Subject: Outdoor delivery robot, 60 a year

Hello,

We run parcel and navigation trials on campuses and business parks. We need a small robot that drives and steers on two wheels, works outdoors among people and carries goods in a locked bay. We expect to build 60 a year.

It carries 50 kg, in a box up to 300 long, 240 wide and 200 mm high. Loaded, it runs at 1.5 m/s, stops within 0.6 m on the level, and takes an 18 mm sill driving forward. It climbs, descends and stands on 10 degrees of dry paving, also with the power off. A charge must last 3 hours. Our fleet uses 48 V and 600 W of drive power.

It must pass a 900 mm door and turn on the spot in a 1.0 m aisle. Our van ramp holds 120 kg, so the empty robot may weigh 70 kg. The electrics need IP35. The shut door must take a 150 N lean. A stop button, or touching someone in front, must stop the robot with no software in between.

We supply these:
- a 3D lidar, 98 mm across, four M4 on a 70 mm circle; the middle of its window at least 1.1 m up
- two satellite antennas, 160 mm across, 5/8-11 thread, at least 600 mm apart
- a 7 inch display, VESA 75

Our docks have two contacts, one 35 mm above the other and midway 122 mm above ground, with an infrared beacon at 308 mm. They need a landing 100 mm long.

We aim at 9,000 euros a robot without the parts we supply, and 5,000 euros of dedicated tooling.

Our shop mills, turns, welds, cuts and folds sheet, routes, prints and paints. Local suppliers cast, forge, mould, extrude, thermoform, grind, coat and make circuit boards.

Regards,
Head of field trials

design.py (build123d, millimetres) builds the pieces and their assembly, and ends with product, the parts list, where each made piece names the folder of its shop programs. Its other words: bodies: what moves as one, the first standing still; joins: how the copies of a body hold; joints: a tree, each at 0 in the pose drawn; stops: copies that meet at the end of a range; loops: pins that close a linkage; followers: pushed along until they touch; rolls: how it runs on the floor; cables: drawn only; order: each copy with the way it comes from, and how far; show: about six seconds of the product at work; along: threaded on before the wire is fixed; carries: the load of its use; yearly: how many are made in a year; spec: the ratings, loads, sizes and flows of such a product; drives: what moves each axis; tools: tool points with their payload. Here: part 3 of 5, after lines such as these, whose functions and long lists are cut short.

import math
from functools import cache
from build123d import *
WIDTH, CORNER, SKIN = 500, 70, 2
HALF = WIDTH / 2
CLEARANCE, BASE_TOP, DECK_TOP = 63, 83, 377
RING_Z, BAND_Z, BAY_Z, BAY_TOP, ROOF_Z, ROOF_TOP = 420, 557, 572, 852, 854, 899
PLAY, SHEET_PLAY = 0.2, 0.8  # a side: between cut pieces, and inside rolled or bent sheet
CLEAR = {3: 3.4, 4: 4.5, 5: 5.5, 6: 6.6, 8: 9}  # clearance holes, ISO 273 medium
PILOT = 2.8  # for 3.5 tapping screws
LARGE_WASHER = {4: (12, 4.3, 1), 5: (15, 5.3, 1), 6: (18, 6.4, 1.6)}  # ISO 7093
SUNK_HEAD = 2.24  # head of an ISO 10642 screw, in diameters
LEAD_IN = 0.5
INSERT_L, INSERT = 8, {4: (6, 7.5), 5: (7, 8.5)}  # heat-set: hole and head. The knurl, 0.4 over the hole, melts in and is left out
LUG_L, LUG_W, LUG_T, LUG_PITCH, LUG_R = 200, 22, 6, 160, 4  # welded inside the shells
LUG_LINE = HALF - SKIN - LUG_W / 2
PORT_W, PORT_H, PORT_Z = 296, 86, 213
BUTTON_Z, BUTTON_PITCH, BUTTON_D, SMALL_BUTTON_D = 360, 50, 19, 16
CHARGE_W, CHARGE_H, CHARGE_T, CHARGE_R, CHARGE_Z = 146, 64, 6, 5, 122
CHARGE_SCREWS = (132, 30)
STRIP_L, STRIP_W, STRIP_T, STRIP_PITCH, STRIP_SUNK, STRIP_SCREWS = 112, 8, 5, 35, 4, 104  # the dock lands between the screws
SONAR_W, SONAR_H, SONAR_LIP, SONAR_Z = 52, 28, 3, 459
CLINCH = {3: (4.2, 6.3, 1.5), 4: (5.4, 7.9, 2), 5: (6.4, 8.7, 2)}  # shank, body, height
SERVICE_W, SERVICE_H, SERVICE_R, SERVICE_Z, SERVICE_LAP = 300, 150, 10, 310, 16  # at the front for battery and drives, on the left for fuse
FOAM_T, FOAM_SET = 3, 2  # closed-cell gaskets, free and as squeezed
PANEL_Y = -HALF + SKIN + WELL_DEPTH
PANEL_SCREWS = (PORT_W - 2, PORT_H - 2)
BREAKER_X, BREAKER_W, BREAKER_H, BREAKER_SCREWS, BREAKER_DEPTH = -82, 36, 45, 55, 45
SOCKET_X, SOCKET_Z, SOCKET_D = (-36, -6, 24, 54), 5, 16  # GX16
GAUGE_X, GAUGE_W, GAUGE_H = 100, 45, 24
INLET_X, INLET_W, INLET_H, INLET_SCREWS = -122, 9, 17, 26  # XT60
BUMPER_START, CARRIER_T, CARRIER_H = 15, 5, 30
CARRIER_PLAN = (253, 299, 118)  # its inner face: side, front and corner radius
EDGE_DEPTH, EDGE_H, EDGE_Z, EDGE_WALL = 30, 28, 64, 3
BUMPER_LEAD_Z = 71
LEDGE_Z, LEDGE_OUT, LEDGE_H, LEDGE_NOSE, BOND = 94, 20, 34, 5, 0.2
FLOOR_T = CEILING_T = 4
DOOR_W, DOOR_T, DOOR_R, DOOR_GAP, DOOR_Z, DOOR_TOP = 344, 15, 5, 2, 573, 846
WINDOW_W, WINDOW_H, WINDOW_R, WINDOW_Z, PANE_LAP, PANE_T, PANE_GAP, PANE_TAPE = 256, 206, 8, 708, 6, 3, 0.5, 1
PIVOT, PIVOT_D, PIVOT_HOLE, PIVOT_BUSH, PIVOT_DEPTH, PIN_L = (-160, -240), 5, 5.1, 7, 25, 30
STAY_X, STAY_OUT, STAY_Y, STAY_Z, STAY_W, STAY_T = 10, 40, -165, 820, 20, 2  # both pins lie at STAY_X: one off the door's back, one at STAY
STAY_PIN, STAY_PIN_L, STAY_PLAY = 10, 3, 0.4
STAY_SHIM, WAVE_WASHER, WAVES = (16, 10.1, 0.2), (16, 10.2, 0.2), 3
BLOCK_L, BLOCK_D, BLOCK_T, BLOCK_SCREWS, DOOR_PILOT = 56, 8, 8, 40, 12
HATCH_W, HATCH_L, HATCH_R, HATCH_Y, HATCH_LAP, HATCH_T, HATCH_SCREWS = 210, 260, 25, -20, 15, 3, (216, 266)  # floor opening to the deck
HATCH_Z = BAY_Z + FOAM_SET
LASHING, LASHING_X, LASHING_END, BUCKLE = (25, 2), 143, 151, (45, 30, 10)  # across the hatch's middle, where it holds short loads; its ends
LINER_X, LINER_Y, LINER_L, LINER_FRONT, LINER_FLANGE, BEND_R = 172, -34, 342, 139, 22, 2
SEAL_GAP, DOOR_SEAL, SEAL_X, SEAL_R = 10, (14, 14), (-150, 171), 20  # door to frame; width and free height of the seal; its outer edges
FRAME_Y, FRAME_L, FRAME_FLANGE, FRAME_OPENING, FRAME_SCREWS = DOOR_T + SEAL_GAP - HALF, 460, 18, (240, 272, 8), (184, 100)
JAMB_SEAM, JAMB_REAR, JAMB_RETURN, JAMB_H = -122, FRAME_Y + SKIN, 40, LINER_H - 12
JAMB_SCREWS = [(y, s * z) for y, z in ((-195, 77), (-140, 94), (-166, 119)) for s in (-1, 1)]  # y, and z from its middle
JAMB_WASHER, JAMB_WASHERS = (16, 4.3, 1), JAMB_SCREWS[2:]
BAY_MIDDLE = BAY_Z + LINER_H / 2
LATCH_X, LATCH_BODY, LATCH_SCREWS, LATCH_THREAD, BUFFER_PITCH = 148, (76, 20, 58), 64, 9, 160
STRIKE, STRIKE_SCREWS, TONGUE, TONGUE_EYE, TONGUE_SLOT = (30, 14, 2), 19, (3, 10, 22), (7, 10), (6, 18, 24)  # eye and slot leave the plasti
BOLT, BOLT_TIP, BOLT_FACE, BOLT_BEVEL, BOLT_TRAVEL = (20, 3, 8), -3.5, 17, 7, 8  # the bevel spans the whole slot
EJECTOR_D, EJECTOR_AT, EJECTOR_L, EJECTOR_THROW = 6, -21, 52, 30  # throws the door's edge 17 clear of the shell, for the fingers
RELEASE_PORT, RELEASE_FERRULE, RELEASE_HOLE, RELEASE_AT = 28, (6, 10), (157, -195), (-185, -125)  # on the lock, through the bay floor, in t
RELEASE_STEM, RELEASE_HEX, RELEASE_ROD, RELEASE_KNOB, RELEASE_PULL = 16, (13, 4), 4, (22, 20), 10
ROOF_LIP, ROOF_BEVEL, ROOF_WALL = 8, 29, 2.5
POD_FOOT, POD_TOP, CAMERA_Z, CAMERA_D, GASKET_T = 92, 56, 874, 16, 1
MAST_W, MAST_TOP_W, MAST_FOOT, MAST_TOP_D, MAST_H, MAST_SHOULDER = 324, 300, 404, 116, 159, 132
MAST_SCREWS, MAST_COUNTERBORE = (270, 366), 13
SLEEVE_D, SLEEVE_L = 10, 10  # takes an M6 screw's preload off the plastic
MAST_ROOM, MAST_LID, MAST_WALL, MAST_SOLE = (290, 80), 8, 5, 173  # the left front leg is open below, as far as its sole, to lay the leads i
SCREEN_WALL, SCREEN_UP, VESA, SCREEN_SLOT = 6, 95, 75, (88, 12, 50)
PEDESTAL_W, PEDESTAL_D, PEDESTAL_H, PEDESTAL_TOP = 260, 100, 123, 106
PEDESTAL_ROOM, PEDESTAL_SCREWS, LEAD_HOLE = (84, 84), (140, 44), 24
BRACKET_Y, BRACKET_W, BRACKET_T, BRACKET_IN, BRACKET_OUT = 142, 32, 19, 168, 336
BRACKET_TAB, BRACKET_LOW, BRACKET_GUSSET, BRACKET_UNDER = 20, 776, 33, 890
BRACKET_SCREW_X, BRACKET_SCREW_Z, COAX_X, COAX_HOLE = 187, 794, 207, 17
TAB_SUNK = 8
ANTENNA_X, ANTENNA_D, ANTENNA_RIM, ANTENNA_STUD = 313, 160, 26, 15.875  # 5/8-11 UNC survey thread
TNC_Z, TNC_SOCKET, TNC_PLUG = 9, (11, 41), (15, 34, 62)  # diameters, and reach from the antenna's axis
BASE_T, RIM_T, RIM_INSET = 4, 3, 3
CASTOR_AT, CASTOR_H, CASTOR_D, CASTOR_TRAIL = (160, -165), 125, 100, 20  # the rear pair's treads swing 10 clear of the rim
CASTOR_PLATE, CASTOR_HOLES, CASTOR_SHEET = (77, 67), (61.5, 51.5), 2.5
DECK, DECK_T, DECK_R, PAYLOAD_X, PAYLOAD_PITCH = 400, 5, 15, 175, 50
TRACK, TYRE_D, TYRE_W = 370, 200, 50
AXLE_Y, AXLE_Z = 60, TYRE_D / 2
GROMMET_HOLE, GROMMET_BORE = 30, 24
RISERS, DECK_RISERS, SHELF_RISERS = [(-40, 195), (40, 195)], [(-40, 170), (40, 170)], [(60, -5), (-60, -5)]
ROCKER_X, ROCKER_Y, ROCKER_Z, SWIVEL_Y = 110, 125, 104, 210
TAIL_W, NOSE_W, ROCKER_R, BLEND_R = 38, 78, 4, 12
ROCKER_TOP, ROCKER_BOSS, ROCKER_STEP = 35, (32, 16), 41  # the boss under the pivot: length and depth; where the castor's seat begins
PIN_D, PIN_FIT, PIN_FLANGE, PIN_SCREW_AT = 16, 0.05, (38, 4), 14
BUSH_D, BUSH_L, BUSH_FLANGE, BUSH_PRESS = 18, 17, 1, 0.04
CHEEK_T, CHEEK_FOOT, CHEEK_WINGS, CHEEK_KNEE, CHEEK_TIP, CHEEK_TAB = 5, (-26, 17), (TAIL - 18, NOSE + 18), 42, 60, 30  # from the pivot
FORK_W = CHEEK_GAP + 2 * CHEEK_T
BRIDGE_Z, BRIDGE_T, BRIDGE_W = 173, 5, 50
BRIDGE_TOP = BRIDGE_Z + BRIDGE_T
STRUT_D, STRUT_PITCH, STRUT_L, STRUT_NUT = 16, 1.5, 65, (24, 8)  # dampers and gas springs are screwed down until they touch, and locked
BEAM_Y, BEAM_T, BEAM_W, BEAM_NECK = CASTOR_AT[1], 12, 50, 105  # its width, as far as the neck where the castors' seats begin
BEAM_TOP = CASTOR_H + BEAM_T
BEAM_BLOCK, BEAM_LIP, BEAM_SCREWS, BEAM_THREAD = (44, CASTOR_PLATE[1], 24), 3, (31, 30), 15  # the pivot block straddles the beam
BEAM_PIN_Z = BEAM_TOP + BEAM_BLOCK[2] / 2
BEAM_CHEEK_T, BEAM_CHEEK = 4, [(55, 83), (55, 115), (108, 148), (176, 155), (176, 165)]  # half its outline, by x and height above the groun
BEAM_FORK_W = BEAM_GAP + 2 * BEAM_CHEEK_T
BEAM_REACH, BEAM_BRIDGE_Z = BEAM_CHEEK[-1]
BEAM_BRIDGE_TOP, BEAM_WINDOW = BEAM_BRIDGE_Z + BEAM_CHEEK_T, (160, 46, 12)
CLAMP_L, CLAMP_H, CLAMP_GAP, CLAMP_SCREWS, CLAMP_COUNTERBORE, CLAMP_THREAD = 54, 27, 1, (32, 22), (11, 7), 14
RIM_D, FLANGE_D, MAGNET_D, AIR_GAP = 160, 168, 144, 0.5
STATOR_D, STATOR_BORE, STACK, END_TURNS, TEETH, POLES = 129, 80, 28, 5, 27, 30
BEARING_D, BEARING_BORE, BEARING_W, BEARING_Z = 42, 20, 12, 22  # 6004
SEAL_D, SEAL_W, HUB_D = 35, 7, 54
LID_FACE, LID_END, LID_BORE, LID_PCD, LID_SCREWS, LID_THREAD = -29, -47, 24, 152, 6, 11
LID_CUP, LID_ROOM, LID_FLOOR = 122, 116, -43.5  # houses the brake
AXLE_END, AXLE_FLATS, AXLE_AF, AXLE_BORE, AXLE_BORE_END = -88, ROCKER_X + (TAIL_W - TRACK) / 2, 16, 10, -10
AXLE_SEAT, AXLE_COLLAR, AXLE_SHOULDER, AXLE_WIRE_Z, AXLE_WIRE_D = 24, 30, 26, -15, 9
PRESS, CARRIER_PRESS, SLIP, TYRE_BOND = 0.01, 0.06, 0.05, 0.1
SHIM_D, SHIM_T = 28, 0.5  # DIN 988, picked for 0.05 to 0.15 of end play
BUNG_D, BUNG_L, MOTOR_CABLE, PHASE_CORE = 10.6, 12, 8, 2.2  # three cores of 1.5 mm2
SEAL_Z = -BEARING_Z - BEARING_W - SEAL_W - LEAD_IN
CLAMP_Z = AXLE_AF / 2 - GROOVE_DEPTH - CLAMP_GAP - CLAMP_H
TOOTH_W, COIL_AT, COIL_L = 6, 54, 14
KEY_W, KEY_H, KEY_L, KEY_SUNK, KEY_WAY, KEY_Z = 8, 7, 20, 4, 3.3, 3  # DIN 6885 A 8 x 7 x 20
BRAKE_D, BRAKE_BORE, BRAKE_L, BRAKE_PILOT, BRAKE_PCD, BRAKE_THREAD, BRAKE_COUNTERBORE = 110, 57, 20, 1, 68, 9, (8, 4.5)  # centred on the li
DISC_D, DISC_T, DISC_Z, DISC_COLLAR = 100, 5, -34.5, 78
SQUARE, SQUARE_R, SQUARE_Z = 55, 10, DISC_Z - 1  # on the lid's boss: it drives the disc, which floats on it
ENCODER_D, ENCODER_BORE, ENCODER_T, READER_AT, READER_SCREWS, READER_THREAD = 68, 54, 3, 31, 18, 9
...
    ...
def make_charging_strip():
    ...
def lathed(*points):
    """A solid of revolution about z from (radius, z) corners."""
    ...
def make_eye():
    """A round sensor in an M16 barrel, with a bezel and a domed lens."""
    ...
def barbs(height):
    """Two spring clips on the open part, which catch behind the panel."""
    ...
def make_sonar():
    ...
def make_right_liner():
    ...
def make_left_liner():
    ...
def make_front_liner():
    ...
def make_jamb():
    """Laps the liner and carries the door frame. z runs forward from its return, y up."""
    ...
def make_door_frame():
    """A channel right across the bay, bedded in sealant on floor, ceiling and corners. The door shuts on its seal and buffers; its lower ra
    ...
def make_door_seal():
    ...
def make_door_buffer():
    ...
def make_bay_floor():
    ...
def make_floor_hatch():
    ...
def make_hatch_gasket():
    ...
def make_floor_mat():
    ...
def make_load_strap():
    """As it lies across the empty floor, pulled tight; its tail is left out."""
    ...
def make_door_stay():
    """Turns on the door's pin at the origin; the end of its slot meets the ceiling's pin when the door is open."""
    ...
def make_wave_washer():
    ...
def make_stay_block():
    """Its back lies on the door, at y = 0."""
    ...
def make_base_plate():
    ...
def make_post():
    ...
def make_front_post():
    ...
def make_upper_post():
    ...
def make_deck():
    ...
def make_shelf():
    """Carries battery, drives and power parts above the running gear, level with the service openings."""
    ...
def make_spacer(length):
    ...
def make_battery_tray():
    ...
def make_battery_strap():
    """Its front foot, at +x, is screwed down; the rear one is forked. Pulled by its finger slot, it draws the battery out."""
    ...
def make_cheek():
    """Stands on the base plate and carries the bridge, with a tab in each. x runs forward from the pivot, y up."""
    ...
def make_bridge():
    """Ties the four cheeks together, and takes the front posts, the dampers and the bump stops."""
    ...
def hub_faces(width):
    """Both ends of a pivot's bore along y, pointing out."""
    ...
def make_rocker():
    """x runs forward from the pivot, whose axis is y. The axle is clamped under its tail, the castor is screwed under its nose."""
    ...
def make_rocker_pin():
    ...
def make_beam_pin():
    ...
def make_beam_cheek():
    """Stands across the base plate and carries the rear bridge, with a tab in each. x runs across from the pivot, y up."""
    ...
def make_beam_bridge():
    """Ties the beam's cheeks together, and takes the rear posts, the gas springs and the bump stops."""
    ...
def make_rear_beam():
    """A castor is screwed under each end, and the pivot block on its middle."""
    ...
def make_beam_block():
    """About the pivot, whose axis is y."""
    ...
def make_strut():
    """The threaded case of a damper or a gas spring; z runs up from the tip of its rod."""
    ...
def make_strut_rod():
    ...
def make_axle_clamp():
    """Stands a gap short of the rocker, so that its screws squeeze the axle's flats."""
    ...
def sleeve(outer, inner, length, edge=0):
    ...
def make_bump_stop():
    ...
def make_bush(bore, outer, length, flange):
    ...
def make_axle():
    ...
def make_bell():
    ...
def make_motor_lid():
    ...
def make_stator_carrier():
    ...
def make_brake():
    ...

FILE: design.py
def make_brake_disc():
    with BuildPart() as disc:
        with Locations((0, 0, DISC_Z - PLAY / 2)):
            Cylinder(DISC_D / 2, DISC_T - PLAY, align=MAX)
            Cylinder(DISC_COLLAR / 2, DISC_Z - LID_FLOOR - 1, align=MAX)
        with BuildSketch(Plane.XY.offset(DISC_Z)):
            RectangleRounded(SQUARE + PLAY, SQUARE + PLAY, SQUARE_R)
        extrude(amount=LID_FLOOR - DISC_Z, mode=CUT)
        chamfer(disc.faces().sort_by(Axis.Z)[0].inner_wires()[0].edges(), 1)
    return disc.part


def make_stator():
    with BuildPart() as stator:
        with BuildSketch():
            Circle(STATOR_D / 2)
            Circle(STATOR_D / 2 - 2.5, mode=CUT)
            with PolarLocations(STATOR_D / 2, TEETH, 180 / TEETH):
                Rectangle(8, 2.5, mode=CUT)
            with PolarLocations(COIL_AT, TEETH):
                Rectangle(COIL_L + 4, TOOTH_W)
            Circle(COIL_AT - COIL_L / 2 - 1)
            Circle(STATOR_BORE / 2, mode=CUT)
        extrude(amount=STACK / 2, both=True)
    return stator.part


def make_windings():
    with BuildPart() as coil:
        with BuildSketch(Plane.YZ):
            RectangleRounded(TOOTH_W + 4.4, STACK + 2 * END_TURNS, 4.5)
            Rectangle(TOOTH_W, STACK, mode=CUT)
        extrude(amount=COIL_L / 2, both=True)
    with BuildPart() as windings:
        with PolarLocations(COIL_AT, TEETH):
            add(coil.part)
        with BuildSketch(Plane.XY.offset(-STACK / 2 - 2)):  # the laced phase leads
            Circle(COIL_AT - COIL_L / 2 + 1)
            Circle(COIL_AT - COIL_L / 2 - 3, mode=CUT)
        extrude(amount=-2.5)
    return windings.part


def make_hall_board():
    with BuildPart() as board:
        with BuildSketch(Plane.XY.offset(-STACK / 2 - END_TURNS)):
            SlotArc(CenterArc((0, 0), COIL_AT, 160, 40, mode=Mode.PRIVATE), 11)
        extrude(amount=-1.2)
    return board.part


def make_magnet_ring():
    face = STATOR_D / 2 + AIR_GAP
    with BuildPart() as ring:
        with BuildSketch():
            Circle((MAGNET_D - SLIP) / 2)
            Circle(face + 3, mode=CUT)
            with PolarLocations(face + 1.75, POLES):
                Rectangle(3.5, 12)
        extrude(amount=STACK / 2, both=True)
    return ring.part


def make_encoder_ring():
    return sleeve(ENCODER_D - SLIP, ENCODER_BORE, ENCODER_T, 0.3)


def make_encoder_reader():
    with BuildPart() as reader:
        with BuildSketch():
            RectangleRounded(10, READER_SCREWS + 8, 2)
            holes([(0, s * READER_SCREWS / 2) for s in (-1, 1)], CLEAR[3])
        extrude(amount=2)
        Box(10, 10, BEARING_Z - ENCODER_T - STACK / 2 - AIR_GAP, align=MIN)
    return reader.part


def make_tyre():
    with BuildPart() as tyre:
        with BuildSketch(Plane.XZ) as section:
            with Locations(((TYRE_D + RIM_D + TYRE_BOND) / 4, 0)):
                Rectangle((TYRE_D - RIM_D - TYRE_BOND) / 2, TYRE_W)
            fillet(section.vertices().group_by(Axis.X)[-1], 9)
            with Locations(*[(TYRE_D / 2, z) for z in (-12, -5, 5, 12)]):
                Rectangle(5, 2.5, mode=CUT)
        revolve(axis=Axis.Z)
    return tyre.part


def make_seal():
    r, h = BEARING_BORE / 2, (SEAL_D - BEARING_BORE) / 2
    case = [(0.93, 0), (1, 0.1), (1, 0.9), (0.93, 1), (0.76, 1), (0.72, 0.95), (0.72, 0.28)]
    lips = [(0.3, 0.28), (0.25, 0.42), (0.36, 0.8), (0.3, 0.95), (0.23, 0.95), (0, 0.72), (0.2, 0.28), (0, 0.1), (0, 0.04), (0.22, 0)]
    return lathed(*[(r + a * h, b * SEAL_W) for a, b in case], *[(r + a * SEAL_W, b * SEAL_W) for a, b in lips])


def make_key():
    with BuildPart() as key:
        with BuildSketch():
            SlotOverall(KEY_L, KEY_W)
        extrude(amount=KEY_H)
    return key.part


# ---------------------------------------------------------------- castors


def make_castor_plate():
    with BuildPart() as plate:
        with BuildSketch():
            RectangleRounded(*CASTOR_PLATE, 6.25)
            holes(grid(*CASTOR_HOLES), 8.2)
        extrude(amount=-CASTOR_SHEET)
        with Locations((0, 0, -CASTOR_SHEET)):
            Cone(23, 18, 4, align=MAX)  # upper ball race
            Cylinder(5, 11.7, align=MAX)  # king pin, riveted under the fork
        with Locations((0, 0, -14.2)):
            Cone(4.8, 7.4, 2.4, align=MAX)
    return plate.part


def make_castor_fork(d, height, trail):
    top, axle, hub = -11.5, d / 2 - height, 32
    with BuildPart() as fork:
        with BuildSketch(Plane.YZ):
            with Locations((0, top - height)):
                RectangleRounded(hub + 2 * CASTOR_SHEET, 2 * height, 2.5 * CASTOR_SHEET)
                RectangleRounded(hub, 2 * (height - CASTOR_SHEET), 1.5 * CASTOR_SHEET, mode=CUT)
        extrude(amount=d, both=True)
        with BuildSketch(Plane.XZ):
            with Locations((-trail, axle)):
                Circle(10.4)
            Polygon((-25, top), (-trail - 10.4, axle), (-trail + 7.8, axle - 6.8), (25, top - 9), (25, top), align=None)
        extrude(amount=d, both=True, mode=Mode.INTERSECT)
        with Locations((0, 0, top)):
            Cone(25, 23, 4.8, align=MIN)  # lower ball race
            Hole(5.1, 10)
        with Locations(Location((-trail, 0, axle), (90, 0, 0))):
            Cylinder(4, hub + 17.8)
        with BuildSketch(*[Plane((-trail, s * (hub / 2 + CASTOR_SHEET), axle), (1, 0, 0), (0, s, 0)) for s in (-1, 1)]):
            RegularPolygon(6.4, 6, major_radius=False)
        extrude(amount=5.2)
    return fork.part


def make_castor_wheel(d, height, trail):
    with BuildPart() as wheel:
        with Locations(Location((-trail, 0, d / 2 - height), (90, 0, 0))):
            Cylinder(d / 2, 25)
            fillet(wheel.edges().filter_by(GeomType.CIRCLE), 4)
            with Locations((0, 0, -12.5), (0, 0, 12.5)):
                Cylinder(d / 3, 15, mode=CUT)
            Cylinder(9.2, 31.6)
            Cylinder(4.1, 40, mode=CUT)
    return wheel.part


# ---------------------------------------------------------------- electrics


def make_control_board():
    with BuildPart() as board:
        with BuildSketch():
            RectangleRounded(*BOARD[:2], BOARD_R)
            holes(BOARD_PATTERN, 3.2)
            holes(HEADER_HOLES, 4)
        extrude(amount=BOARD[2])
    return board.part


def make_board_hood():
    """Seals the control board against the shelf; the board's header stands out through its window"""
    with BuildPart() as hood:
        with BuildSketch():
            RectangleRounded(*HOOD[:2], HOOD_R)
            with Locations(HEADER_AT):
                RectangleRounded(HEADER_SHROUD[0] + 2 * SHEET_PLAY, HEADER_SHROUD[1] + 2 * SHEET_PLAY, 3, mode=CUT)
        extrude(amount=HOOD[2])
        with BuildSketch():
            with GridLocations(HOOD_SCREWS[0], 0, 2, 1):
                SlotOverall(HOOD_SCREWS[1] + EAR, EAR, rotation=90)
            holes(grid(*HOOD_SCREWS), CLEAR[4])
        extrude(amount=EAR_T)
        with BuildSketch():
            RectangleRounded(HOOD[0] - 2 * HOOD_WALL, HOOD[1] - 2 * HOOD_WALL, HOOD_R - HOOD_WALL)
        extrude(amount=HOOD[2] - HOOD_TOP, mode=CUT)
        with BuildSketch():
            frame(HOOD, HOOD_R, (HOOD_WALL - HOOD_GROOVE[0]) / 2, HOOD_GROOVE[0])
        extrude(amount=HOOD_GROOVE[1], mode=CUT)
    return hood.part


def make_hood_seal():
    with BuildPart() as seal:
        with BuildSketch(Plane.XY.offset(HOOD_GROOVE[1])):
            frame(HOOD, HOOD_R, (HOOD_WALL - HOOD_SEAL[0]) / 2, HOOD_SEAL[0])
        extrude(amount=-HOOD_SEAL[1])
    return seal.part


def make_board_header():
    with BuildPart() as header:
        for width, length, height in (HEADER, HEADER_SHROUD):
            with BuildSketch():
                RectangleRounded(width, length, 3)
            extrude(amount=height)
        with Locations((0, 0, HEADER_SHROUD[2])):
            Box(HARNESS_NOSE[0] + PLAY, HARNESS_NOSE[1] + PLAY, HARNESS_NOSE[2], align=MAX, mode=CUT)
        with Locations(*[(0, s * HEADER_SCREWS / 2) for s in (-1, 1)]):
            Cylinder(PILOT / 2, 10, align=MIN, mode=CUT)
    return header.part


def make_header_seal():
    with BuildPart() as seal:
        with BuildSketch():
            RectangleRounded(*HEADER[:2], 3)
            RectangleRounded(*HEADER_SHROUD[:2], 3, mode=CUT)
        extrude(amount=HEADER_SEAL)
    return seal.part


def make_harness_plug():
    with BuildPart() as plug:
        Box(*HARNESS_PLUG, align=MIN)
        fillet(plug.edges().filter_by(Axis.Z), 4)
        Box(*HARNESS_NOSE, align=MAX)
    return plug.part


def make_box(size, plugs, fins=0, flanges=True):
    """A bought electrical unit: its case, a screw flange at each end, and keyed sockets on its lid"""
    with BuildPart() as box:
        with BuildSketch():
            RectangleRounded(*size[:2], 3)
        extrude(amount=size[2])
        if not flanges:
            fillet(box.edges().group_by(Axis.Z)[0], BEND_R)
        else:
            with BuildSketch():
                RectangleRounded(size[0], size[1] + 2 * EAR, 3)
                holes(ears((0, 0), size), CLEAR[4])
            extrude(amount=EAR_T)
        if fins:
            with Locations((0, 0, size[2])), GridLocations(size[0] / (fins + 1), 0, fins, 1):
                Box(size[0] / (2 * fins + 2), size[1] - 36, 8, align=MAX, mode=CUT)
        with Locations(*[(x, y, size[2]) for x, y in plugs.values()]):
            Box(*PLUG, align=MIN)
            with Locations((0, PLUG[1] / 2, 0)):
                Box(3, 2, PLUG[2], align=MIN)
    return box.part


def make_battery_pad():
    with BuildPart() as pad:
        Box(STRAP_W - 10, BATTERY[1] - 10, PAD_T, align=MAX)
    return pad.part


def make_push_button():
    with BuildPart() as button:
        Cylinder(11, 2, align=MIN)
        chamfer(button.edges().sort_by(Axis.Z)[-1], 0.8)
        with Locations((0, 0, 1)):
            Cylinder(7.75, 1, align=MIN, mode=CUT)
        Cylinder(7.25, 2.3, align=MIN)
        Cylinder(BUTTON_D / 2, 16, align=MAX)
        Cylinder(BUTTON_D / 2 - 1, 30, align=MAX)
        with Locations((0, 0, -30)), GridLocations(4.75, 0, 3, 1):
            Box(0.5, 2.8, 7, align=MAX)
    return button.part


def make_stop_body():
    return lathed((0, -9.5), (SMALL_BUTTON_D / 2, -9.5), (SMALL_BUTTON_D / 2, 0), (10, 0), (10, 4), (9, 5), (6.7, 5), (6.7, 0), (0, 0))


def make_stop_head():
    with BuildPart() as head:
        with Locations((0, 0, 13)):
            Cylinder(15, 14, align=MIN)
        fillet(head.edges().group_by(Axis.Z)[-1], 7)
        fillet(head.edges().group_by(Axis.Z)[0], 1.5)
        with Locations((0, 0, 4)):
            Cylinder(6.6, 10, align=MIN)
    return head.part


def make_stop_nut():
    with BuildPart() as nut:
        with BuildSketch(Plane.XY.offset(-SKIN)):
            Circle(10)
            with PolarLocations(10, 12):
                Circle(1, mode=CUT)
            Circle(SMALL_BUTTON_D / 2, mode=CUT)
        extrude(amount=-4)
    return nut.part


def make_stop_contacts():
    with BuildPart() as contacts:
        with Locations((0, 0, -9.5)):
            Box(20, 20, 6, align=MAX)
            with GridLocations(8.8, 0, 2, 1):
                Box(8.5, 17.8, 18.5, align=MAX)
        with Locations((0, 0, -28)), GridLocations(8.8, 13.3, 2, 2):
            Box(2.8, 0.5, 6, align=MAX)
    return contacts.part


def make_socket():
    r = SOCKET_D / 2
    housing = lathed((0, -7.5), (r, -7.5), (r, -2.5), (9.5, -2.5), (9.5, 0), (r, 0), (r, 11), (r - 0.5, 11.5), (6.6, 11.5), (6.6, 1), (0, 1))
    with BuildPart() as socket:
        add(housing)
        with Locations((0, 0, -12)), PolarLocations(3.8, 4, 45):
            Cylinder(0.75, 21.5, align=MIN)
        with Locations((0, 6.6, 1)):
            Box(2.2, 1.2, 11, align=MIN, mode=CUT)
    return socket.part


def make_socket_cap():
    r = SOCKET_D / 2 - PLAY
    return lathed((r, 4.5), (9.5, 4.5), (9.5, 12.5), (8.5, 13.5), (0, 13.5), (0, 12), (r, 12))


def make_inlet_cap():
    with BuildPart() as cap:
        with BuildSketch(Plane.XY.offset(SKIN)):
            RectangleRounded(INLET_W + 3, INLET_H + 3, 2)
        extrude(amount=5.5)
        with BuildSketch(Plane.XY.offset(SKIN)):
            RectangleRounded(INLET_W - 2 * PLAY, INLET_H - 2 * PLAY, 1)
        extrude(amount=4, mode=CUT)
    return cap.part


def panel_unit(w, h, screws, depth, nose):
    """A body behind the panel with two M3 threads, and a nose through it."""
    with BuildPart() as unit:
        Box(w + 3, screws + 8, depth, align=MAX)
        with BuildSketch():
            RectangleRounded(w, h, 1)
        extrude(amount=nose)
        with Locations((0, -screws / 2), (0, screws / 2)):
            Cylinder(1.5, 6, align=MAX, mode=CUT)
    return unit.part


def make_breaker():
    case = panel_unit(BREAKER_W, BREAKER_H, BREAKER_SCREWS, BREAKER_DEPTH, 9)
    with BuildPart() as breaker:
        add(case)
        with Locations(Location((0, 0, 6), (-35, 0, 0))):
            Box(BREAKER_W - 6, 6, 15, align=MIN)
    return breaker.part


def make_inlet():
    case = panel_unit(INLET_W, INLET_H, INLET_SCREWS, 12, 6)
    with BuildPart() as inlet:
        add(case)
        with Locations((0, -3.6, 6), (0, 3.6, 6)):
            Hole(2.2, 6)
    return inlet.part


def make_gauge():
    with BuildPart() as gauge:
        Box(GAUGE_W + 3, GAUGE_H + 3, 2.5, align=MIN)
        with Locations((0, 0, 2.5)):
            Box(GAUGE_W - 6, GAUGE_H - 6, 0.5, align=MAX, mode=CUT)
        with BuildSketch():
            RectangleRounded(GAUGE_W, GAUGE_H, 1)
        extrude(amount=-18)
        barbs(GAUGE_H)
    return gauge.part


def make_latch():
    """Its face lies on the back of the door frame, at z = 0; x runs up. Solenoid, springs and door switch are inside it."""
    with BuildPart() as latch:
        Box(*LATCH_BODY, align=MIN)
        fillet(latch.edges().filter_by(Axis.Z), 2)
        Box(*TONGUE_SLOT, align=MIN, mode=CUT)
        with Locations((BOLT_TIP, 0, BOLT_FACE - BOLT[2] / 2)):
            Box(BOLT[0] + BOLT_TRAVEL, BOLT[1] + PLAY, BOLT[2] + PLAY, align=(Align.MIN, Align.CENTER, Align.CENTER), mode=CUT)
        with Locations((EJECTOR_AT, 0)):
            Cylinder((EJECTOR_D + PLAY) / 2, EJECTOR_L - SEAL_GAP, align=MIN, mode=CUT)
        with Locations(*LATCH_HOLES):
            Cylinder(2, LATCH_THREAD, align=MIN, mode=CUT)
        with Locations(Location((-LATCH_BODY[0] / 2, 0, RELEASE_PORT), (0, -90, 0))):
            Cylinder(RELEASE_FERRULE[0] / 2, RELEASE_FERRULE[1], align=MIN)
    return latch.part


def make_release_sleeve():
    """Screws up through the deck, and holds the end of the pull cable's sheath."""
    with BuildPart() as bulkhead:
        with BuildSketch():
            RegularPolygon(RELEASE_HEX[0] / 2, 6, major_radius=False)
        extrude(amount=-RELEASE_HEX[1])
        Cylinder(4, RELEASE_STEM, align=MIN)
        Cylinder(RELEASE_FERRULE[0] / 2, RELEASE_STEM + RELEASE_FERRULE[1], align=MIN)
        with Locations((0, 0, RELEASE_STEM - 1)):
            Cylinder((RELEASE_ROD + SLIP) / 2, RELEASE_STEM + RELEASE_HEX[1], align=MAX, mode=CUT)
    return bulkhead.part

def make_release_knob():
    (d, length), rod, top = RELEASE_KNOB, RELEASE_ROD / 2, -RELEASE_HEX[1]
    return lathed((0, RELEASE_STEM - 1), (rod, RELEASE_STEM - 1), (rod, top), (d / 4, top), (d / 4, top - 0.6 * length), (d / 2, top - 0.7 * length), (d / 2, top + 1 - length),
                  (d / 2 - 1, top - length), (0, top - length))


def make_plunger():
    """The bolt: the strike lifts it by its bevel, and it drops into the eye."""
    near, end = BOLT_FACE - BOLT[2], BOLT_TIP + BOLT[0]
    with BuildPart() as plunger:
        with BuildSketch(Plane.XZ):
            Polygon((BOLT_TIP, BOLT_FACE), (BOLT_TIP, near + BOLT_BEVEL), (BOLT_TIP + BOLT_BEVEL, near), (end, near), (end, BOLT_FACE), align=None)
        extrude(amount=BOLT[1] / 2, both=True)
    return plunger.part


def make_ejector():
    with BuildPart() as ejector:
        with Locations((EJECTOR_AT, 0, -SKIN - SEAL_GAP)):
            Cylinder(EJECTOR_D / 2, EJECTOR_L, align=MIN)
        fillet(ejector.edges().sort_by(Axis.Z)[0], 2)
    return ejector.part


def make_strike():
    with BuildPart() as strike:
        with Locations((0, 0, -SKIN - SEAL_GAP)):
            Box(*STRIKE, align=MIN)
            with GridLocations(STRIKE_SCREWS, 0, 2, 1):
                Hole(2)
            Box(*TONGUE[:2], SKIN + SEAL_GAP + TONGUE[2], align=MIN)
        with Locations((0, 0, BOLT_FACE)):
            Box(TONGUE[0], *TONGUE_EYE, align=MAX, mode=CUT)
    return strike.part


def make_grommet(panel, hole=GROMMET_HOLE, inside=GROMMET_BORE, lip=1.4):
    """Its lower lip is a cone, to be pushed through."""
    bore, groove, flange = inside / 2, hole / 2, hole / 2 + lip + 1.6
    return lathed((bore, 1.5), (bore + 0.5, 2), (flange - 0.8, 2), (flange, 1.2), (flange, 0), (groove, 0), (groove, -panel), (groove + lip, -panel),
                  (groove - 0.5, -panel - 3), (bore + 0.5, -panel - 3), (bore, -panel - 2.5))


# ---------------------------------------------------------------- fasteners


def keyed(blank, top, across, depth):
    """A screw with its hexagon socket."""
    with BuildPart() as screw:
        add(blank)
        with BuildSketch(Plane.XY.offset(top)):
            RegularPolygon(across / 2, 6, major_radius=False)
        extrude(amount=-depth, mode=CUT)
    return screw.part


def shank(d, length):
    return [(0, -length), (0.4 * d, -length), (d / 2, 0.1 * d - length)]


@cache
def make_button_screw(d, length):
    head, key = {3: (5.7, 2), 4: (7.6, 2.5), 5: (9.5, 3), 6: (10.5, 4), 8: (14, 5)}[d]  # ISO 7380
    h = 0.55 * d
    return keyed(lathed(*shank(d, length), (d / 2, 0), (head / 2, 0), (head / 2, 0.15 * h), (0.42 * head, 0.55 * h), (0.26 * head, h), (0, h)), h, key, 0.6 * h)


@cache
def make_cap_screw(d, length):
    head, key = {4: (7, 3), 5: (8.5, 4), 6: (10, 5)}[d]  # ISO 4762
    return keyed(lathed(*shank(d, length), (d / 2, 0), (head / 2, 0), (head / 2, 0.9 * d), (head / 2 - 0.1 * d, d), (0, d)), d, key, 0.55 * d)


@cache
def make_sunk_screw(d, length):
    r = d * SUNK_HEAD / 2  # ISO 10642
    return keyed(lathed(*shank(d, length), (d / 2, d / 2 - r), (r, 0), (0, 0)), 0, {3: 2, 4: 2.5}[d], 0.4 * d)


@cache
def make_tapping_screw(length):
    blank = lathed((0, -length), (0.35, -length), (1.75, 2.8 - length), (1.75, 0), (3.3, 0), (3.3, 1.5), (2.2, 2.9), (0, 2.9))
    with BuildPart() as screw:
        add(blank)
        with Locations((0, 0, 2.9)), PolarLocations(0, 2, angular_range=180):
            Box(3.6, 0.9, 1.6, align=MAX, mode=CUT)
    return screw.part


@cache
def make_nut(d, across, height, z=0):
    with BuildPart() as nut:
        with BuildSketch(Plane.XY.offset(z)):
            RegularPolygon(across / 2, 6, major_radius=False)
            Circle(d / 2, mode=CUT)
        extrude(amount=height)
    return nut.part


def make_clinch_nut(d):
    shank_d, body, height = CLINCH[d]
    return lathed((d / 2, -0.9), (shank_d / 2, -0.9), (shank_d / 2, 0), (body / 2, 0), (body / 2, height), (d / 2, height))


def make_limiter():
    head = (MAST_COUNTERBORE - PLAY) / 2
    return lathed((3.1, 0), (head, 0), (head, -PLAY / 2), (SLEEVE_D / 2, SLEEVE_D / 2 - head - PLAY / 2), (SLEEVE_D / 2, -SLEEVE_L), (3.1, -SLEEVE_L))


def make_insert(d):
    return lathed((d / 2, 0), *insert_outside(d), (d / 2, -INSERT_L))


def make_standoff():
    with BuildPart() as standoff:
        with BuildSketch():
            RegularPolygon(2.75, 6, major_radius=False, rotation=30)
        extrude(amount=STANDOFF_H)
        Cylinder(1.5, 6, align=MAX)
        with Locations((0, 0, STANDOFF_H)):
            Cylinder(1.5, 6, align=MAX, mode=CUT)
    return standoff.part


def make_pivot_pin():
    r = PIVOT_D / 2
    return lathed((0, 0), (r - 0.5, 0), (r, 0.5), (r, PIN_L - 0.5), (r - 0.5, PIN_L), (0, PIN_L))


# ---------------------------------------------------------------- places

FLIP = Rot(180, 0, 0)


def on(points, z):
    """Places at a level, pointing up."""
    return [Pos(x, y, z) for x, y in points]


def under(points, z):
    """Places at a level, pointing down."""
    return [Pos(x, y, z) * FLIP for x, y in points]


def each(parents, places):
    return [parent * place for parent in parents for place in places]


def at(places, piece):
    return [place * piece for place in places]


def facing(sides):
    return [Rot(0, 0, a) for a in sides]


ROCKERS = each(on(pair(ROCKER_X, ROCKER_Y), ROCKER_Z), [Rot(0, 0, 90)])  # right, then left
CLAMPS = each(on(pair(ROCKER_X, AXLE_Y), AXLE_Z), [Rot(0, 0, 90)])
BEAM = Pos(0, BEAM_Y, BEAM_PIN_Z)
BUSHES = each(ROCKERS, hub_faces(TAIL_W)) + each([BEAM], hub_faces(BEAM_BLOCK[1]))
BEAM_PIN = BEAM * Pos(0, BEAM_FORK_W / 2) * Rot(90, 0, 180)
DAMPER_TIPS, GAS_SPRING_TIPS = on(DAMPERS, ROCKER_Z + ROCKER_TOP), on(GAS_SPRINGS, BEAM_TOP)
PINS = [wall(s * ROCKER_Y, ROCKER_Z, FORK_W / 2 - ROCKER_X, 90 * s) for s in (1, -1)]
MOTORS = each([Pos(0, AXLE_Y)], each(facing(ENDS), [Pos(TRACK / 2, 0, AXLE_Z) * Rot(0, 90, 0)]))
BEARINGS = each(MOTORS, [Pos(0, 0, BEARING_Z), Pos(0, 0, -BEARING_Z - BEARING_W)])
REAR_SEATS, FRONT_SEATS = on(CASTORS, CASTOR_H), on(SWIVELS, CASTOR_H)
FORKS, FRONT_FORKS = (each(seats, [Rot(0, 0, -90)]) for seats in (REAR_SEATS, FRONT_SEATS))
CASTOR_SIZE = (CASTOR_D, CASTOR_H, CASTOR_TRAIL)
BRACKETS = each(facing(ENDS), [Pos(0, -BRACKET_Y, ROOF_TOP)])
ANTENNAS = each(BRACKETS, [Pos(ANTENNA_X, 0, BRACKET_T)])
ANTENNA_PLUGS = each(ANTENNAS, [Location((0, 0, TNC_Z), (0, -90, 0))])
SLEEVES = on([*grid(*MAST_SCREWS), *BRACKET_HOLES], ROOF_TOP + SLEEVE_L) + each(ANTENNAS, under([(0, 0)], -SLEEVE_L))
CAMERAS = each(facing(ALL_SIDES), [CAMERA_PLACE])
JAMBS = [Pos(s * LINER_X, JAMB_REAR, BAY_MIDDLE) * Rot(-90, 0, 0) * Rot(0, 0, 90 - 90 * s) for s in (1, -1)]
FRAME = Plane((0, FRAME_Y, BAY_MIDDLE), (0, 0, 1), (0, 1, 0)).location
LATCH = FRAME * Pos(0, LATCH_X, SKIN)
RELEASE = Pos(*RELEASE_AT, DECK_TOP - DECK_T)
DOOR = wall(0, WINDOW_Z) * Rot(0, 180, 0)
PANEL, CHARGER = wall(0, PORT_Z, PANEL_Y + SKIN), wall(0, CHARGE_Z)
SOCKETS = each([PANEL], on([(x, SOCKET_Z) for x in SOCKET_X], 0))
BUZZER, POWER, RESET, STOP, DOCK_EYE = (wall(x, z) for x, z, _ in PANEL_HOLES)
BEHIND = Pos(0, 0, -SKIN) * FLIP
SERVICES, HOOD_PLACE = [wall(0, SERVICE_Z, side=a) for a in SERVICE_SIDES], Pos(*BOARD_AT, SHELF_TOP)
STAY_WASHERS = on([STAY_DOOR], STAY_Z + STAY_PIN_L) + under([STAY_CEILING], STAY_Z)
DISPLAY_WASHERS = each([Pos(0, 0, ROOF_TOP) * SCREEN_PLACE], under(grid(VESA, VESA), -SCREEN_WALL))
TAB_WASHERS = [wall(-BRACKET_Y, BRACKET_SCREW_Z, TAB_SUNK - HALF - BRACKET_TAB, a) for a in (90, 270)]
MAST, MAST_TOP = Pos(0, 0, ROOF_TOP), ROOF_TOP + MAST_H
LIDAR_Z = MAST_TOP + PEDESTAL_H
PEDESTAL_WASHERS = under(grid(*PEDESTAL_SCREWS), MAST_TOP - MAST_LID)
BATTERY_Z, BOARD_Z = SHELF_TOP + TRAY_T, SHELF_TOP + STANDOFF_H
HOOK_WASHERS = on(STRAP_HOLES[::2], BATTERY_Z + HOOK[2])
LASHING_WASHERS = on(LASHING_HOLES, BAY_Z + LASHING[1])
HEADER_PLACE = Pos(*BOARD_AT, BOARD_Z + BOARD[2]) * Pos(HEADER_AT)
HARNESS = HEADER_PLACE * Pos(0, 0, HEADER_SHROUD[2])


def over(washers, d):
    """Places for the screws that bear on these washers."""
    return each(washers, [Pos(0, 0, LARGE_WASHER[d][2])])


def on_jambs(points, lift=0):
    """Places on the jambs' laps, pointing into the bay; those with a washer are lifted."""
    return each(JAMBS, [Location((-SKIN - lift * ((y, z) in JAMB_WASHERS), z, y - JAMB_REAR), (0, -90, 0)) for y, z in points])


def lugs(sides, z):
    return each(facing(sides), [Pos(0, -LUG_LINE, z)])


if __name__ == "__main__":
    assembly = Compound(children=[
        # Base weldment, bumper, castors and posts
        Pos(0, 0, BASE_TOP - BASE_T) * make_base_plate(),  # Base plate-1
        Pos(0, 0, CLEARANCE) * make_rim(),  # Rim-1
        *at(each(on(CHEEKS, ROCKER_Z), [Plane.YZ.offset(-CHEEK_T / 2).location]), make_cheek()),  # Cheek
        Pos(0, 0, BRIDGE_Z) * make_bridge(),  # Bridge-1
        *at(each(on(BEAM_CHEEKS, BEAM_PIN_Z), [Plane.XZ.offset(-BEAM_CHEEK_T / 2).location]), make_beam_cheek()),  # Beam cheek
        Pos(0, 0, BEAM_BRIDGE_Z) * make_beam_bridge(),  # Beam bridge-1
        Pos(0, 0, CLEARANCE) * make_bumper_carrier(),  # Bumper carrier-1
        wall(0, BUMPER_LEAD_Z, -CARRIER_PLAN[1], 180) * FLIP * make_bush(4, LEAD_BUSH - SLIP, CARRIER_T + BUSH_FLANGE, 10),  # Lead bush-1
        *at([Pos(*BUMPER_LEAD, BASE_TOP), Pos(*RELEASE_HOLE, BAY_Z)], make_grommet(BASE_T, *LEAD_GROMMET)),  # Lead grommet
        Pos(0, 0, EDGE_Z) * make_safety_edge(),  # Safety edge-1
        *at(on(CASTORS, BEAM_BRIDGE_TOP), make_post()),  # Post
        *at(under(CASTORS, BEAM_BRIDGE_Z), make_button_screw(8, 25)),  # Post screw
        *at(on(FRONT_POSTS, BRIDGE_TOP), make_front_post()),  # Front post
        *at(under(FRONT_POSTS, BRIDGE_Z), make_button_screw(8, 25)),  # Bridge screw
        *at(REAR_SEATS, make_castor_plate()),  # Castor plate
        *at(FORKS, make_castor_fork(*CASTOR_SIZE)),  # Castor fork
        *at(FORKS, make_castor_wheel(*CASTOR_SIZE)),  # Castor wheel
        *at(FRONT_SEATS, make_castor_plate()),  # Front castor plate
        *at(FRONT_FORKS, make_castor_fork(*CASTOR_SIZE)),  # Front castor fork
        *at(FRONT_FORKS, make_castor_wheel(*CASTOR_SIZE)),  # Front castor wheel
        *at(each(REAR_SEATS + FRONT_SEATS, under(grid(*CASTOR_HOLES), -CASTOR_SHEET)), make_button_screw(8, 12)),  # Castor screw
        # Suspension
        *at(ROCKERS, make_rocker()),  # Rocker
        *at(BUSHES, make_bush(PIN_D + SLIP, BUSH_D + BUSH_PRESS, BUSH_L, 24)),  # Rocker bush
        *at(PINS, make_rocker_pin()),  # Rocker pin
        Pos(0, BEAM_Y, CASTOR_H) * make_rear_beam(),  # Rear beam-1
        BEAM * make_beam_block(),  # Beam block-1
        *at(under(grid(*BEAM_SCREWS, 0, BEAM_Y), CASTOR_H), make_cap_screw(6, 25)),  # Beam screw
        BEAM_PIN * make_beam_pin(),  # Beam pin-1
        *at(each([*PINS, BEAM_PIN], under([(0, PIN_SCREW_AT)], -PIN_FLANGE[1])), make_button_screw(5, 8)),  # Pin screw
        *at(on(BUFFERS, BRIDGE_Z) + on(BEAM_BUFFERS, BEAM_BRIDGE_Z), make_bump_stop()),  # Bump stop
        *at(DAMPER_TIPS, make_strut()),  # Damper
        *at(DAMPER_TIPS, make_strut_rod()),  # Damper rod
        *at(GAS_SPRING_TIPS, make_strut()),  # Gas spring
        *at(GAS_SPRING_TIPS, make_strut_rod()),  # Gas spring rod
        *at(on(DAMPERS, BRIDGE_TOP) + on(GAS_SPRINGS, BEAM_BRIDGE_TOP), make_nut(STRUT_D, *STRUT_NUT)),  # Strut nut
        *at(CLAMPS, make_axle_clamp()),  # Axle clamp
        *at(each(CLAMPS, under(grid(*CLAMP_SCREWS), CLAMP_Z + CLAMP_COUNTERBORE[1])), make_cap_screw(6, 30)),  # Clamp screw
        # Hub motors
        *at(MOTORS, make_axle()),  # Axle
        *at(each(MOTORS, [Pos(AXLE_SEAT / 2 - KEY_SUNK, 0, KEY_Z) * Rot(0, 90, 0)]), make_key()),  # Key
        *at(MOTORS, make_stator_carrier()),  # Stator carrier
        *at(MOTORS, make_stator()),  # Stator
        *at(MOTORS, make_windings()),  # Windings
        *at(MOTORS, make_hall_board()),  # Hall board
        *at(each(MOTORS, [Pos(-READER_AT, 0, STACK / 2)]), make_encoder_reader()),  # Encoder reader
        *at(each(MOTORS, on(READER_HOLES, STACK / 2 + 2)), make_button_screw(3, 8)),  # Reader screw
        *at(MOTORS, make_brake()),  # Brake
        *at(MOTORS, make_brake_disc()),  # Brake disc
        *at(each(MOTORS, on(BRAKE_HOLES, STACK / 2 - BRAKE_COUNTERBORE[1])), make_cap_screw(4, 40)),  # Brake screw
        *at(MOTORS, make_bell()),  # Bell
        *at(MOTORS, make_magnet_ring()),  # Magnet ring
        *at(each(MOTORS, [Pos(0, 0, BEARING_Z - ENCODER_T)]), make_encoder_ring()),  # Encoder ring
        *at(BEARINGS, sleeve(SHIM_D, BEARING_BORE, BEARING_W, 0.3)),  # Bearing inner ring
        *at(BEARINGS, sleeve(BEARING_D, SHIM_D + 0.6, BEARING_W, 0.3)),  # Bearing outer ring
        *at(each(MOTORS, [Pos(0, 0, -BEARING_Z)]), sleeve(SHIM_D, BEARING_BORE + SLIP, SHIM_T)),  # Bearing shim
        *at(each(MOTORS, [Pos(0, 0, AXLE_END)]), sleeve(BUNG_D, MOTOR_CABLE, BUNG_L, LEAD_IN)),  # Cable bung
        *at(MOTORS, make_tyre()),  # Tyre
        *at(MOTORS, make_motor_lid()),  # Motor lid
        *at(each(MOTORS, [Pos(0, 0, SEAL_Z)]), make_seal()),  # Shaft seal
        *at(each(MOTORS, under(LID_HOLES, LID_FACE)), make_button_screw(4, 12)),  # Lid screw
        # Battery, drives and the shelf
        *at(on(BUFFERS, BRIDGE_TOP), make_spacer(SPACER_L)),  # Shelf spacer
        *at(on(LEGS, BASE_TOP), make_spacer(SHELF_Z - BASE_TOP)),  # Shelf leg
        *at(under(LEGS, BASE_TOP - BASE_T) + on(BUFFERS + LEGS, SHELF_TOP), make_button_screw(6, 16)),  # Spacer screw
        Pos(0, 0, SHELF_Z) * make_shelf(),  # Shelf-1
        *at(on(SHELF_RISERS, SHELF_TOP), make_grommet(SHELF_T)),  # Shelf grommet
        Pos(0, BATTERY_Y, SHELF_TOP) * make_battery_tray(),  # Battery tray-1
        *at(on(STRAP_HOLES[::2], BATTERY_Z), sleeve(*HOOK)),  # Hook spacer
        *at(HOOK_WASHERS, sleeve(*LARGE_WASHER[5])),  # Hook washer
        Pos(0, BATTERY_Y, BATTERY_Z) * make_box(BATTERY, BATTERY_PLUGS, flanges=False),  # Battery-1
        Pos(0, BATTERY_Y, BATTERY_Z) * Rot(0, 0, 90) * make_battery_strap(),  # Battery strap-1
        Pos(0, BATTERY_Y, BATTERY_Z + STRAP_H - TRAY_T) * make_battery_pad(),  # Battery pad-1
        *at(over(HOOK_WASHERS, 5) + on(STRAP_HOLES[1::2], BATTERY_Z + TRAY_T), make_button_screw(5, 10)),  # Strap screw
        *at(on(DRIVE_AT, SHELF_TOP), make_box(DRIVE, DRIVE_PLUGS)),  # Servo drive
        Pos(*SAFETY_AT, SHELF_TOP) * make_box(SAFETY, SAFETY_PLUGS),  # Safety relay-1
        Pos(*DIODES_AT, SHELF_TOP) * make_box(DIODES, DIODE_PLUGS),  # Charge diodes-1
        Pos(*CONVERTER_AT, SHELF_TOP) * make_box(CONVERTER, CONVERTER_PLUGS, 7),  # Converter-1
        Pos(*CONTACTOR_AT, SHELF_TOP) * make_box(CONTACTOR, CONTACTOR_PLUGS),  # Contactor-1
        Pos(*FUSE_AT, SHELF_TOP) * make_box(FUSE, FUSE_PLUGS),  # Fuse-1
        Pos(*BUS_AT, SHELF_TOP) * make_box(BUS, BUS_PLUGS),  # Distribution block-1
        Pos(*RELAY_AT, SHELF_TOP) * make_box(RELAY, RELAY_PLUGS),  # Charge relay-1
        Pos(*OUTLET_FUSE_AT, SHELF_TOP) * make_box(OUTLET_FUSE, OUTLET_FUSE_PLUGS),  # Outlet fuse-1
        *at(on(SHELF_HOLES, SHELF_TOP + EAR_T), make_button_screw(4, 8)),  # Shelf screw
        *at(on(BOARD_HOLES, SHELF_TOP), make_standoff()),  # Standoff
        Pos(*BOARD_AT, BOARD_Z) * make_control_board(),  # Control board-1
        HEADER_PLACE * make_board_header(),  # Board header-1
        *at(each([Pos(BOARD_AT)], under(HEADER_HOLES, BOARD_Z)), make_tapping_screw(9.5)),  # Header screw
        HEADER_PLACE * Pos(0, 0, HEADER[2]) * make_header_seal(),  # Header seal-1
        HARNESS * make_harness_plug(),  # Harness plug-1
        *at(on(BOARD_HOLES, BOARD_Z + BOARD[2]), make_button_screw(3, 6)),  # Board screw
        HOOD_PLACE * make_board_hood(),  # Board hood-1
        HOOD_PLACE * make_hood_seal(),  # Hood seal-1
        # Lower shell and its fittings
        Pos(0, 0, BASE_TOP) * make_lower_shell(),  # Lower shell-1
        *at(lugs(BASE_SIDES, BASE_TOP) + lugs(ALL_SIDES, RING_Z - LUG_T), make_tapped_lug()),  # Tapped lug
        *at(under(turned(LUG_HOLES, BASE_SIDES), BASE_TOP - BASE_T), make_button_screw(4, 12)),  # Shell screw
        *at(SERVICES, make_cover_gasket()),  # Cover gasket
        *at(each(SERVICES, [Pos(0, 0, FOAM_SET)]), make_service_cover()),  # Service cover
        *at(each(SERVICES, under(SERVICE_HOLES, -SKIN)), make_clinch_nut(4)),  # Cover nut
        *at(each(SERVICES, on(SERVICE_HOLES, FOAM_SET + SKIN)), make_button_screw(4, 10)),  # Cover screw
        Pos(0, 0, LEDGE_Z) * make_right_ledge(),  # Right ledge-1
        Pos(0, 0, LEDGE_Z) * make_left_ledge(),  # Left ledge-1
        PANEL * Pos(0, 0, SKIN) * make_port_well(),  # Port well-1
        PANEL * make_port_panel(),  # Port panel-1
        *at(each([PANEL], under(grid(*PANEL_SCREWS), 0)), make_tapping_screw(13)),  # Panel screw
        PANEL * Pos(BREAKER_X, 0) * make_breaker(),  # Breaker-1
        PANEL * Pos(INLET_X, 0) * make_inlet(),  # Charger inlet-1
        PANEL * Pos(INLET_X, 0) * make_inlet_cap(),  # Inlet cap-1
        *at(each([PANEL], on(UNIT_HOLES, SKIN)), make_button_screw(3, 6)),  # Unit screw
        *at(SOCKETS, make_socket()),  # Socket
        *at(SOCKETS, make_nut(SOCKET_D, 18, 2, SKIN)),  # Socket nut
        *at(SOCKETS, make_socket_cap()),  # Socket cap
        PANEL * Pos(GAUGE_X, 0, SKIN) * make_gauge(),  # Battery gauge-1
        CHARGER * make_strip_carrier(),  # Strip carrier-1
        *at(each([CHARGER], on([(0, STRIP_PITCH / 2), (0, -STRIP_PITCH / 2)], CHARGE_T - STRIP_SUNK)), make_charging_strip()),  # Charging strip
        *at(each([CHARGER], under(grid(STRIP_SCREWS, STRIP_PITCH), 0)), make_button_screw(3, 6)),  # Strip screw
        *at(each([CHARGER], under(grid(*CHARGE_SCREWS), -SKIN)), make_clinch_nut(3)),  # Carrier nut
        *at(each([CHARGER], on(grid(*CHARGE_SCREWS), CHARGE_T)), make_sunk_screw(3, 10)),  # Carrier screw
        POWER * make_push_button(),  # Power button-1
        RESET * make_push_button(),  # Push button-1
        *at(each([POWER, RESET], [BEHIND]), make_nut(BUTTON_D, 22, 3)),  # Button nut
        STOP * make_stop_body(),  # Stop button body-1
        STOP * make_stop_head(),  # Stop button head-1
        STOP * make_stop_nut(),  # Stop button nut-1
        STOP * make_stop_contacts(),  # Stop button contacts-1
        BUZZER * make_eye(),  # Buzzer-1
        DOCK_EYE * make_eye(),  # Dock sensor-1
        *at(each([BUZZER, DOCK_EYE], [BEHIND]) + each(CAMERAS, [Pos(0, 0, -ROOF_WALL) * FLIP]), make_nut(CAMERA_D, 19, 3)),  # Barrel nut

        # Deck and ring
        Pos(0, 0, DECK_TOP - DECK_T) * make_deck(),  # Deck-1
        *at(on(UPPER_POSTS, DECK_TOP), make_upper_post()),  # Upper post
        *at(under(UPPER_POSTS, DECK_TOP - DECK_T) + on(CASTORS + FRONT_POSTS, DECK_TOP) + on(UPPER_POSTS, BAY_Z), make_button_screw(8, 25)),  # Frame screw
        *at(on(DECK_RISERS, DECK_TOP), make_grommet(DECK_T)),  # Deck grommet
        RELEASE * make_release_sleeve(),  # Release sleeve-1
        RELEASE * make_release_knob(),  # Release knob-1
        Pos(*COMPUTER_AT, DECK_TOP) * make_box(COMPUTER, COMPUTER_PLUGS, 15),  # Computer-1
        Pos(*RECEIVER_AT, DECK_TOP) * make_box(RECEIVER, RECEIVER_PLUGS),  # Satellite receiver-1
        Pos(*ROUTER_AT, DECK_TOP) * make_box(ROUTER, ROUTER_PLUGS),  # Router-1
        Pos(*IMU_AT, DECK_TOP) * make_box(IMU, IMU_PLUGS),  # Inertial unit-1
        *at(on(DECK_HOLES, DECK_TOP + EAR_T), make_button_screw(4, 8)),  # Deck screw
        Pos(0, 0, RING_Z) * make_ring(),  # Ring-1
        *at(lugs(ALL_SIDES, RING_Z) + lugs(BAY_SIDES, BAY_Z), make_plain_lug()),  # Plain lug
        *at(on(turned(LUG_HOLES, ALL_SIDES), RING_Z + LUG_T), make_button_screw(4, 12)),  # Ring screw
        *at([wall(0, SONAR_Z, side=a) for a in ALL_SIDES], make_sonar()),  # Ultrasonic sensor
        # Bay
        Pos(0, 0, BAND_Z) * make_band(),  # Band-1
        Pos(0, 0, BAND_Z) * make_band_seal(),  # Band seal-1
        Pos(0, 0, BAY_Z - FLOOR_T) * make_bay_floor(),  # Bay floor-1
        Pos(0, HATCH_Y, BAY_Z) * make_hatch_gasket(),  # Hatch gasket-1
        Pos(0, HATCH_Y, HATCH_Z) * make_floor_hatch(),  # Floor hatch-1
        Pos(0, HATCH_Y, HATCH_Z + HATCH_T) * make_floor_mat(),  # Floor mat-1
        *at(on(HATCH_HOLES, HATCH_Z + HATCH_T), make_sunk_screw(4, 10)),  # Hatch screw
        Pos(0, HATCH_Y, BAY_Z) * make_load_strap(),  # Load strap-1
        *at(LASHING_WASHERS, sleeve(*LARGE_WASHER[5])),  # Load strap washer
        *at(over(LASHING_WASHERS, 5), make_button_screw(5, 8)),  # Load strap screw
        *at(on(BAND_HOLES, BAY_Z), make_tapping_screw(16)),  # Band screw
        *at(on(RISERS, BAY_Z) + on(RISERS, BAY_TOP), make_grommet(FLOOR_T)),  # Bay grommet
        LINER_PLACES[0] * make_right_liner(),  # Right liner-1
        LINER_PLACES[1] * make_left_liner(),  # Left liner-1
        LINER_PLACES[2] * make_front_liner(),  # Front liner-1
        *at(on(LINER_FEET, BAY_Z + SKIN), make_button_screw(4, 6)),  # Liner screw
        *at(JAMBS, make_jamb()),  # Jamb
        *at(on_jambs(JAMB_WASHERS), sleeve(*JAMB_WASHER)),  # Jamb washer
        *at(on_jambs(JAMB_SCREWS, JAMB_WASHER[2]), make_tapping_screw(9.5)),  # Jamb screw
        FRAME * make_door_frame(),  # Door frame-1
        *at(each([FRAME], under(FRAME_HOLES, 0)), make_tapping_screw(9.5)),  # Door frame screw
        FRAME * make_door_seal(),  # Door seal-1
        *at(each([FRAME], on([(s * BUFFER_PITCH / 2, LATCH_X) for s in (-1, 1)], 0)), make_door_buffer()),  # Door buffer
        LATCH * make_latch(),  # Door latch-1
        LATCH * make_plunger(),  # Latch plunger-1
        LATCH * make_ejector(),  # Latch ejector-1
        *at(each([LATCH], under(LATCH_HOLES, -SKIN)), make_button_screw(4, 10)),  # Latch screw
        Pos(0, 0, BAY_Z) * make_bay_shell(),  # Bay shell-1
        *at([Pos(0, 0, BAY_Z), Pos(0, 0, BAY_TOP) * Rot(0, 180, 0)], make_bay_corner()),  # Bay corner
        *at([wall(-BRACKET_Y, BRACKET_SCREW_Z, side=a) * BEHIND for a in (90, 270)], make_clinch_nut(5)),  # Bracket nut
        *at(on(BAY_HOLES, BAY_Z + LUG_T), make_button_screw(4, 12)),  # Bay screw
        DOOR * make_door(),  # Door-1
        DOOR * Pos(0, 0, PANE_T) * make_pane_tape(),  # Pane tape-1
        DOOR * make_pane(),  # Pane-1
        LATCH * make_strike(),  # Latch strike-1
        *at(each([DOOR], on(STRIKE_HOLES, DOOR_T + STRIKE[2])), make_tapping_screw(13)),  # Strike screw
        Pos(STAY_X, DOOR_T - HALF, STAY_Z - BLOCK_T) * make_stay_block(),  # Stay block-1
        *at(each([DOOR], on(BLOCK_HOLES, DOOR_T + BLOCK_D)), make_tapping_screw(19)),  # Block screw
        Pos(*STAY_DOOR, STAY_Z) * make_door_stay(),  # Door stay-1
        Pos(*STAY_DOOR, STAY_Z) * sleeve(STAY_PIN, 5.3, STAY_PIN_L),  # Stay pivot-1
        Pos(*STAY_CEILING, STAY_Z) * sleeve(STAY_PIN, 5.3, STAY_PIN_L),  # Stay stop-1
        Pos(*STAY_CEILING, STAY_Z + STAY_T) * sleeve(*STAY_SHIM),  # Stay shim-1
        Pos(*STAY_CEILING, STAY_Z + STAY_T + STAY_SHIM[2]) * make_wave_washer(),  # Wave washer-1
        Pos(*STAY_CEILING, STAY_Z + STAY_PIN_L) * sleeve(STAY_W, 5.3, BAY_TOP - CEILING_T - STAY_Z - STAY_PIN_L),  # Stay spacer-1
